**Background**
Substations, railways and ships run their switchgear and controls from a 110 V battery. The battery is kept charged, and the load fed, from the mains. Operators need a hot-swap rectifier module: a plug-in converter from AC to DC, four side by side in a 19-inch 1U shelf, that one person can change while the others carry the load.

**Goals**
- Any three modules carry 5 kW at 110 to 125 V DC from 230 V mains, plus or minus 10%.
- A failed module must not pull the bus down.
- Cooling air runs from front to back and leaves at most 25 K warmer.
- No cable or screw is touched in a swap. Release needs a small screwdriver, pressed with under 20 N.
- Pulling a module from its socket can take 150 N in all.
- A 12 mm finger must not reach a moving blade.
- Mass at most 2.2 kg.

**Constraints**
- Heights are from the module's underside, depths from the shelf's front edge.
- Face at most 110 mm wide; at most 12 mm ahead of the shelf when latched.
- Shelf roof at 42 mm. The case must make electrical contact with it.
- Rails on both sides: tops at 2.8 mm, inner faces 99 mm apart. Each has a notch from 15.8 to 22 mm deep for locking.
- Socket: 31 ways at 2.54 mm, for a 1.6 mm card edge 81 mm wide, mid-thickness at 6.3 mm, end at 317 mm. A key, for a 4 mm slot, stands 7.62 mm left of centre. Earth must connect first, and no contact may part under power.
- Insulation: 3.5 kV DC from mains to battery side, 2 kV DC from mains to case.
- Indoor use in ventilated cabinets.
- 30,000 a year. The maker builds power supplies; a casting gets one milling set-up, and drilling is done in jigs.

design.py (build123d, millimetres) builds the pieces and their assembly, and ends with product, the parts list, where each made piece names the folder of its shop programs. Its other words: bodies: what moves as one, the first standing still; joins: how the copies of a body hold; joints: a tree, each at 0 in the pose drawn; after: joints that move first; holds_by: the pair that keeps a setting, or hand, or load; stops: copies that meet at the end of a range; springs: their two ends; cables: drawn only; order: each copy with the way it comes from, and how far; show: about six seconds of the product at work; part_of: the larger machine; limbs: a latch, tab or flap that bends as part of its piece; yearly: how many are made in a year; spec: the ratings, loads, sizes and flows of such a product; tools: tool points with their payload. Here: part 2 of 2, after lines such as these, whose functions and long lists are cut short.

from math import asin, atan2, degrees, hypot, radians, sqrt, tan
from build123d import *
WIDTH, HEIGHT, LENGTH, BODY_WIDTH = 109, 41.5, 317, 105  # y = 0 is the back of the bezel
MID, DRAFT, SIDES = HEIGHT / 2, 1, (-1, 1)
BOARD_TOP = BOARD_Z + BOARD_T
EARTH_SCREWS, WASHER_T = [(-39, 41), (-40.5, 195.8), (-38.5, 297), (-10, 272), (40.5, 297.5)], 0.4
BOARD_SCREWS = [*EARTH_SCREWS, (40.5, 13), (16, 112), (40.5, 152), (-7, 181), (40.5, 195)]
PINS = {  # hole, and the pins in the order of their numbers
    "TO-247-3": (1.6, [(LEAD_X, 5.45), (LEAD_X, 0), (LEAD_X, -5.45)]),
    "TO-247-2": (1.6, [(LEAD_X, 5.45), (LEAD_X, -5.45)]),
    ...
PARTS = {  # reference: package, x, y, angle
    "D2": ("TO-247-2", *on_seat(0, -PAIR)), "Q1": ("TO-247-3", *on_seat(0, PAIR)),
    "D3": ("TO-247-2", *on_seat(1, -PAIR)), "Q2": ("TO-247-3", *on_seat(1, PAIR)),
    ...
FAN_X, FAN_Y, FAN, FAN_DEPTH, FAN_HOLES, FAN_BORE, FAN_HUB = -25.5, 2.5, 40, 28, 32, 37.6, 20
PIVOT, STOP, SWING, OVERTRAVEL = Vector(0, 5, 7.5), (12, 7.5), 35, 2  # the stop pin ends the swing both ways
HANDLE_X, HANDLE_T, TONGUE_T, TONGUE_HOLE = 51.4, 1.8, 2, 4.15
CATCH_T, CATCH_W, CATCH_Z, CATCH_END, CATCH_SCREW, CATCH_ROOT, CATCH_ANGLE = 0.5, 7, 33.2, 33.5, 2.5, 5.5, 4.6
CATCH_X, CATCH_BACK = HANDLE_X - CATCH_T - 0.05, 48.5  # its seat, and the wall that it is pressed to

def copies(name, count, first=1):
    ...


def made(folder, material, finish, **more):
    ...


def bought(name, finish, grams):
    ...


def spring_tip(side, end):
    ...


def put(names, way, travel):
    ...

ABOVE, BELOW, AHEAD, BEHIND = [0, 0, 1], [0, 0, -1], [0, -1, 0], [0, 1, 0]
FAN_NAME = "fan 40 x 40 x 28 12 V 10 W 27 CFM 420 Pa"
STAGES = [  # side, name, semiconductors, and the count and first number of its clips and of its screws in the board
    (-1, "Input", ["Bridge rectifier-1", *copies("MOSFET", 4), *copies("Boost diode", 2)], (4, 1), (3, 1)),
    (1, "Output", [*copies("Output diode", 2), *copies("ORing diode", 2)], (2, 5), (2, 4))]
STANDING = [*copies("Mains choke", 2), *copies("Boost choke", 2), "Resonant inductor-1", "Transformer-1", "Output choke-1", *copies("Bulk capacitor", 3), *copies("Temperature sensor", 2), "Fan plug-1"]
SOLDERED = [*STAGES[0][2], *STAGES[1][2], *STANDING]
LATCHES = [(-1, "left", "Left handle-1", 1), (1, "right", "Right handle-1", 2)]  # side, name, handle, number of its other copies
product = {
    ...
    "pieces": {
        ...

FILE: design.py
        "Output pad": made("output_pad", "silicone", "grey rubber"),
        "Main board": made("board", "FR4", "green plastic"),
        # Every screw but those on earth washers has a locking patch on its thread
        "Cover screw": {"bought": "ISO10642 M2.5x8", "finish": "stainless steel"},
        "Board screw": {"bought": "ISO7045 M3x6"},
        "Earth washer": {"bought": "serrated lock washer DIN 6798 A, M3, 6 x 0.4", "finish": "zinc steel", "material": "spring steel"},
        "Clip screw": {"bought": "ISO7045 M2.5x6"},

        "Heat sink screw": {"bought": "ISO7045 M2.5x6"},
        "Frame screw": {"bought": "ISO7045 M2x6"},
        "Catch screw": {"bought": "ISO7045 M2x4"},
        "Fan screw": {"bought": "ISO7380 M3x35"},
        "Fan nut": {"bought": "ISO4035 M3"},
        "Fan": bought(FAN_NAME, "black plastic", 38),
        "Fan rotor": bought(FAN_NAME, "black plastic", 14),
        "Fan plug": bought("4-way wire-to-board header and plug, 2.0 pitch, 2 A", "white plastic", 1),  # the plug is on the fan's lead and goes in after the fan
        "Bridge rectifier": bought("bridge rectifier GBJ 800 V 25 A, loss 14 W", "black plastic", 7),
        "MOSFET": bought("MOSFET TO-247 900 V 65 mOhm, loss 5 W", "black plastic", 6),
        "Boost diode": bought("SiC diode TO-247 650 V 20 A, loss 4 W", "black plastic", 6),
        "Output diode": bought("fast diode TO-247 600 V 60 A, loss 9 W", "black plastic", 6),
        "ORing diode": bought("diode TO-247 300 V 60 A, loss 6 W", "black plastic", 6),
        "Mains choke": bought("common-mode choke 2 x 2 mH 12 A, loss 2 W", "copper", 45),
        "Boost choke": bought("toroidal choke 250 uH 8 A, loss 5 W", "copper", 75),
        "Resonant inductor": bought("ferrite inductor PQ26/20, 12 uH 14 A, loss 4 W", "dark grey plastic", 45),
        "Transformer": bought("ferrite transformer PQ40/30, 16:10:10 turns, gapped to 60 uH, 4.2 kV, loss 12 W", "dark grey plastic", 170),
        "Output choke": bought("common-mode choke 2 x 0.5 mH 20 A, 5 uH of leakage, loss 2 W", "copper", 45),
        "Bulk capacitor": bought("snap-in electrolytic capacitor 330 uF 450 V 105 C, 1.8 A ripple, 30 x 30, short terminals", "#4a2a24 plastic", 35),
        "Temperature sensor": bought("NTC thermistor 10 kOhm, epoxy bead 2.4 wide, two leads", "black plastic", 0.2),
    },
    "bodies": {"case": ["Chassis-1"], "rotor": ["Fan rotor-1"], **{f"{name} lever": [handle, f"Latch tongue-{k}"] for _, name, handle, k in LATCHES}},
    "joins": [
        *[["Main board-1", part, "solder"] for part in SOLDERED],  # chokes, transformer, cans and temperature sensors also sit in silicone adhesive
        # Pads, liners and label are self-adhesive
        *[[f"{name} pad-1", f"{name} heat sink-1", "glue"] for _, name, *_ in STAGES],
        ["Floor liner-1", "Chassis-1", "glue"], ["Top liner-1", "Cover-1", "glue"], ["Label-1", "Cover-1", "glue"],
        *[["Cover-1", spring, "stake"] for spring in copies("Earth spring", 4)],
        *[[pin, "Chassis-1", "press"] for pin in copies("Latch pin", 4)],
        *[[handle, f"Latch tongue-{k}", "stake"] for _, _, handle, k in LATCHES],
        ["Guard inner ring-1", "Guard spokes-1", "weld"], ["Guard outer ring-1", "Guard spokes-1", "weld"],  # resistance welds
        ["Face plate-1", "Bezel frame-1", "snap"],
    ],
    "joints": [
        {"name": "fan", "type": "hinge", "on": "case", "moves": "rotor", "at": [FAN_X, FAN_Y, MID], "axis": BEHIND},
        # Only opening needs the catch pressed first; a closing handle pushes it aside by its ramps
        *[{"name": f"{name} handle", "type": "hinge", "on": "case", "moves": f"{name} lever", "at": [s * HANDLE_X, PIVOT.Y, PIVOT.Z], "axis": [1, 0, 0],
           "range": [-OVERTRAVEL, SWING], "after": {f"{name} catch": CATCH_ANGLE}, "holds_by": [f"Catch-{k}", handle]} for s, name, handle, k in LATCHES],
    ],
    "limbs": [{"name": f"{name} catch", "of": f"Catch-{k}", "box": [[CATCH_ROOT, -CATCH_W, -8], [40, CATCH_W, 5]],
               "at": [s * (CATCH_X + CATCH_T / 2), CATCH_END - CATCH_ROOT, CATCH_Z], "axis": [0, 0, -s], "range": [0, CATCH_ANGLE]} for s, name, _, k in LATCHES],
    "stops": [{"joint": f"{name} handle", "at": at, "between": [f"Latch tongue-{k}", f"Latch pin-{k + 2}"]} for _, name, _, k in LATCHES for at in (-OVERTRAVEL, SWING)],
    "springs": [{"copy": f"{name.title()} handle spring-1", "from": ["case", spring_tip(s, 0)], "to": [f"{name} lever", spring_tip(s, -1)]} for s, name, _, _ in LATCHES],
    "cables": [{"d": 1.1, "finish": f"{colour} plastic", "through": [
        ["case", [FAN_X + FAN / 2 - 1.2, FAN_Y + FAN_DEPTH, 27.5 + k * 1.2], BEHIND], ["case", [-2 + k * 1.2, 34, 27 + k * 1.2], [1, -0.5, 0]],
        ["case", [PARTS["J2"][1] + x, PARTS["J2"][2], BOARD_TOP + 8], BELOW]]}
        for k, (colour, (x, _)) in enumerate(zip(("black", "red", "yellow", "blue"), PINS["PH-4"][1]))],
    "order": [
        {"put": ["Chassis-1"]},
        # The pins are pressed in while an anvil can still back the walls
        *[step for s, name, handle, k in LATCHES for step in (
            put([f"Catch-{k}"], [s, 0, 0], 15), put([f"Catch screw-{k}"], [s, 0, 0], 10),
            {"group": name, "steps": [{"put": [f"Latch tongue-{k}"]}, put([handle], [s, 0, 0], 5)]},
            put([f"@{name}"], [s, 0, 0], 10), put([f"{name.title()} handle spring-1"], [s, 0, 0], 10),
            put([f"Latch pin-{k}"], [s, 0, 0], 12), put([f"Latch pin-{k + 2}"], [s, 0, 0], 12))],
        put(["Floor liner-1"], ABOVE, 45),
        # The semiconductors are laid on their pad in a jig and clipped; they are soldered once their heat sink is screwed to the board
        *[{"group": name, "steps": [{"put": [f"{name} heat sink-1"]}, put([f"{name} pad-1"], [-s, 0, 0], 5), put(devices, [-s, 0, 0], 10),
                                    put(copies("Device clip", clips, first), ABOVE, 25), put(copies("Clip screw", 2 * clips, 2 * first - 1), ABOVE, 12)]}
          for s, name, devices, (clips, first), _ in STAGES],
        {"group": "board", "steps": [{"put": ["Main board-1"]}, *[step for _, name, _, _, screws in STAGES for step in (
            put([f"@{name}"], ABOVE, 10), put(copies("Heat sink screw", *screws), BELOW, 10))], put(STANDING, ABOVE, 40)]},
        put(["@board"], ABOVE, 45), put(copies("Earth washer", len(EARTH_SCREWS)), ABOVE, 40), put(copies("Board screw", len(BOARD_SCREWS)), ABOVE, 40),
        {"group": "guard", "steps": [{"put": ["Guard spokes-1"]}, put(["Guard inner ring-1"], AHEAD, 5), put(["Guard outer ring-1"], BEHIND, 10)]},
        {"group": "front", "steps": [{"put": ["Bezel frame-1"]}, put(["Fan-1", "Fan rotor-1"], BEHIND, 10), put(["@guard"], AHEAD, 10),
                                     put(copies("Fan screw", 2), AHEAD, 40), put(copies("Fan nut", 2), BEHIND, 5)]},
        put(["@front"], AHEAD, 50), put(copies("Frame screw", 2), AHEAD, 15),
        put(["Light pipe-1"], AHEAD, 30), put(["Face plate-1"], AHEAD, 15),
        put(["Rear grille-1"], ABOVE, 35),
        {"group": "lid", "steps": [{"put": ["Cover-1"]}, put(copies("Earth spring", 4), BELOW, 5), put(["Top liner-1"], BELOW, 5), put(["Label-1"], ABOVE, 5)]},
        put(["@lid"], ABOVE, 10), put(copies("Cover screw", 9), ABOVE, 12),
    ],
    "show": [
        {"move": {"left catch": CATCH_ANGLE, "right catch": CATCH_ANGLE}, "seconds": 0.4},
        {"move": {"left handle": SWING, "right handle": SWING}, "seconds": 1},
        {"move": {"left handle": 0, "right handle": 0}, "seconds": 1.2},
        {"move": {"left catch": 0, "right catch": 0}, "seconds": 0.3},
        {"light": True, "seconds": 0.5},
        {"move": {"fan": 2160}, "seconds": 2.6, "steady": True},
    ],
    "part_of": "19-inch 1U power shelf",
    "spec": {
        "size": [327, WIDTH, HEIGHT], "grams": 1950, "volts": 230, "watts": 2000,
        "mates": [["Fan-1", "fan 40"], ["Bezel frame-1", "fan 40 seat"]],
        "swap": {"pull": AHEAD, "grip": "Right handle-1", "release": "right catch", "tools": True},  # the left handle and catch are worked too
        "air": {"in": AHEAD, "watts": 128, "rise": 20},
        "loads": [{"joint": f"{name} handle", "newtons": 100} for _, name, _, _ in LATCHES],
    },
}
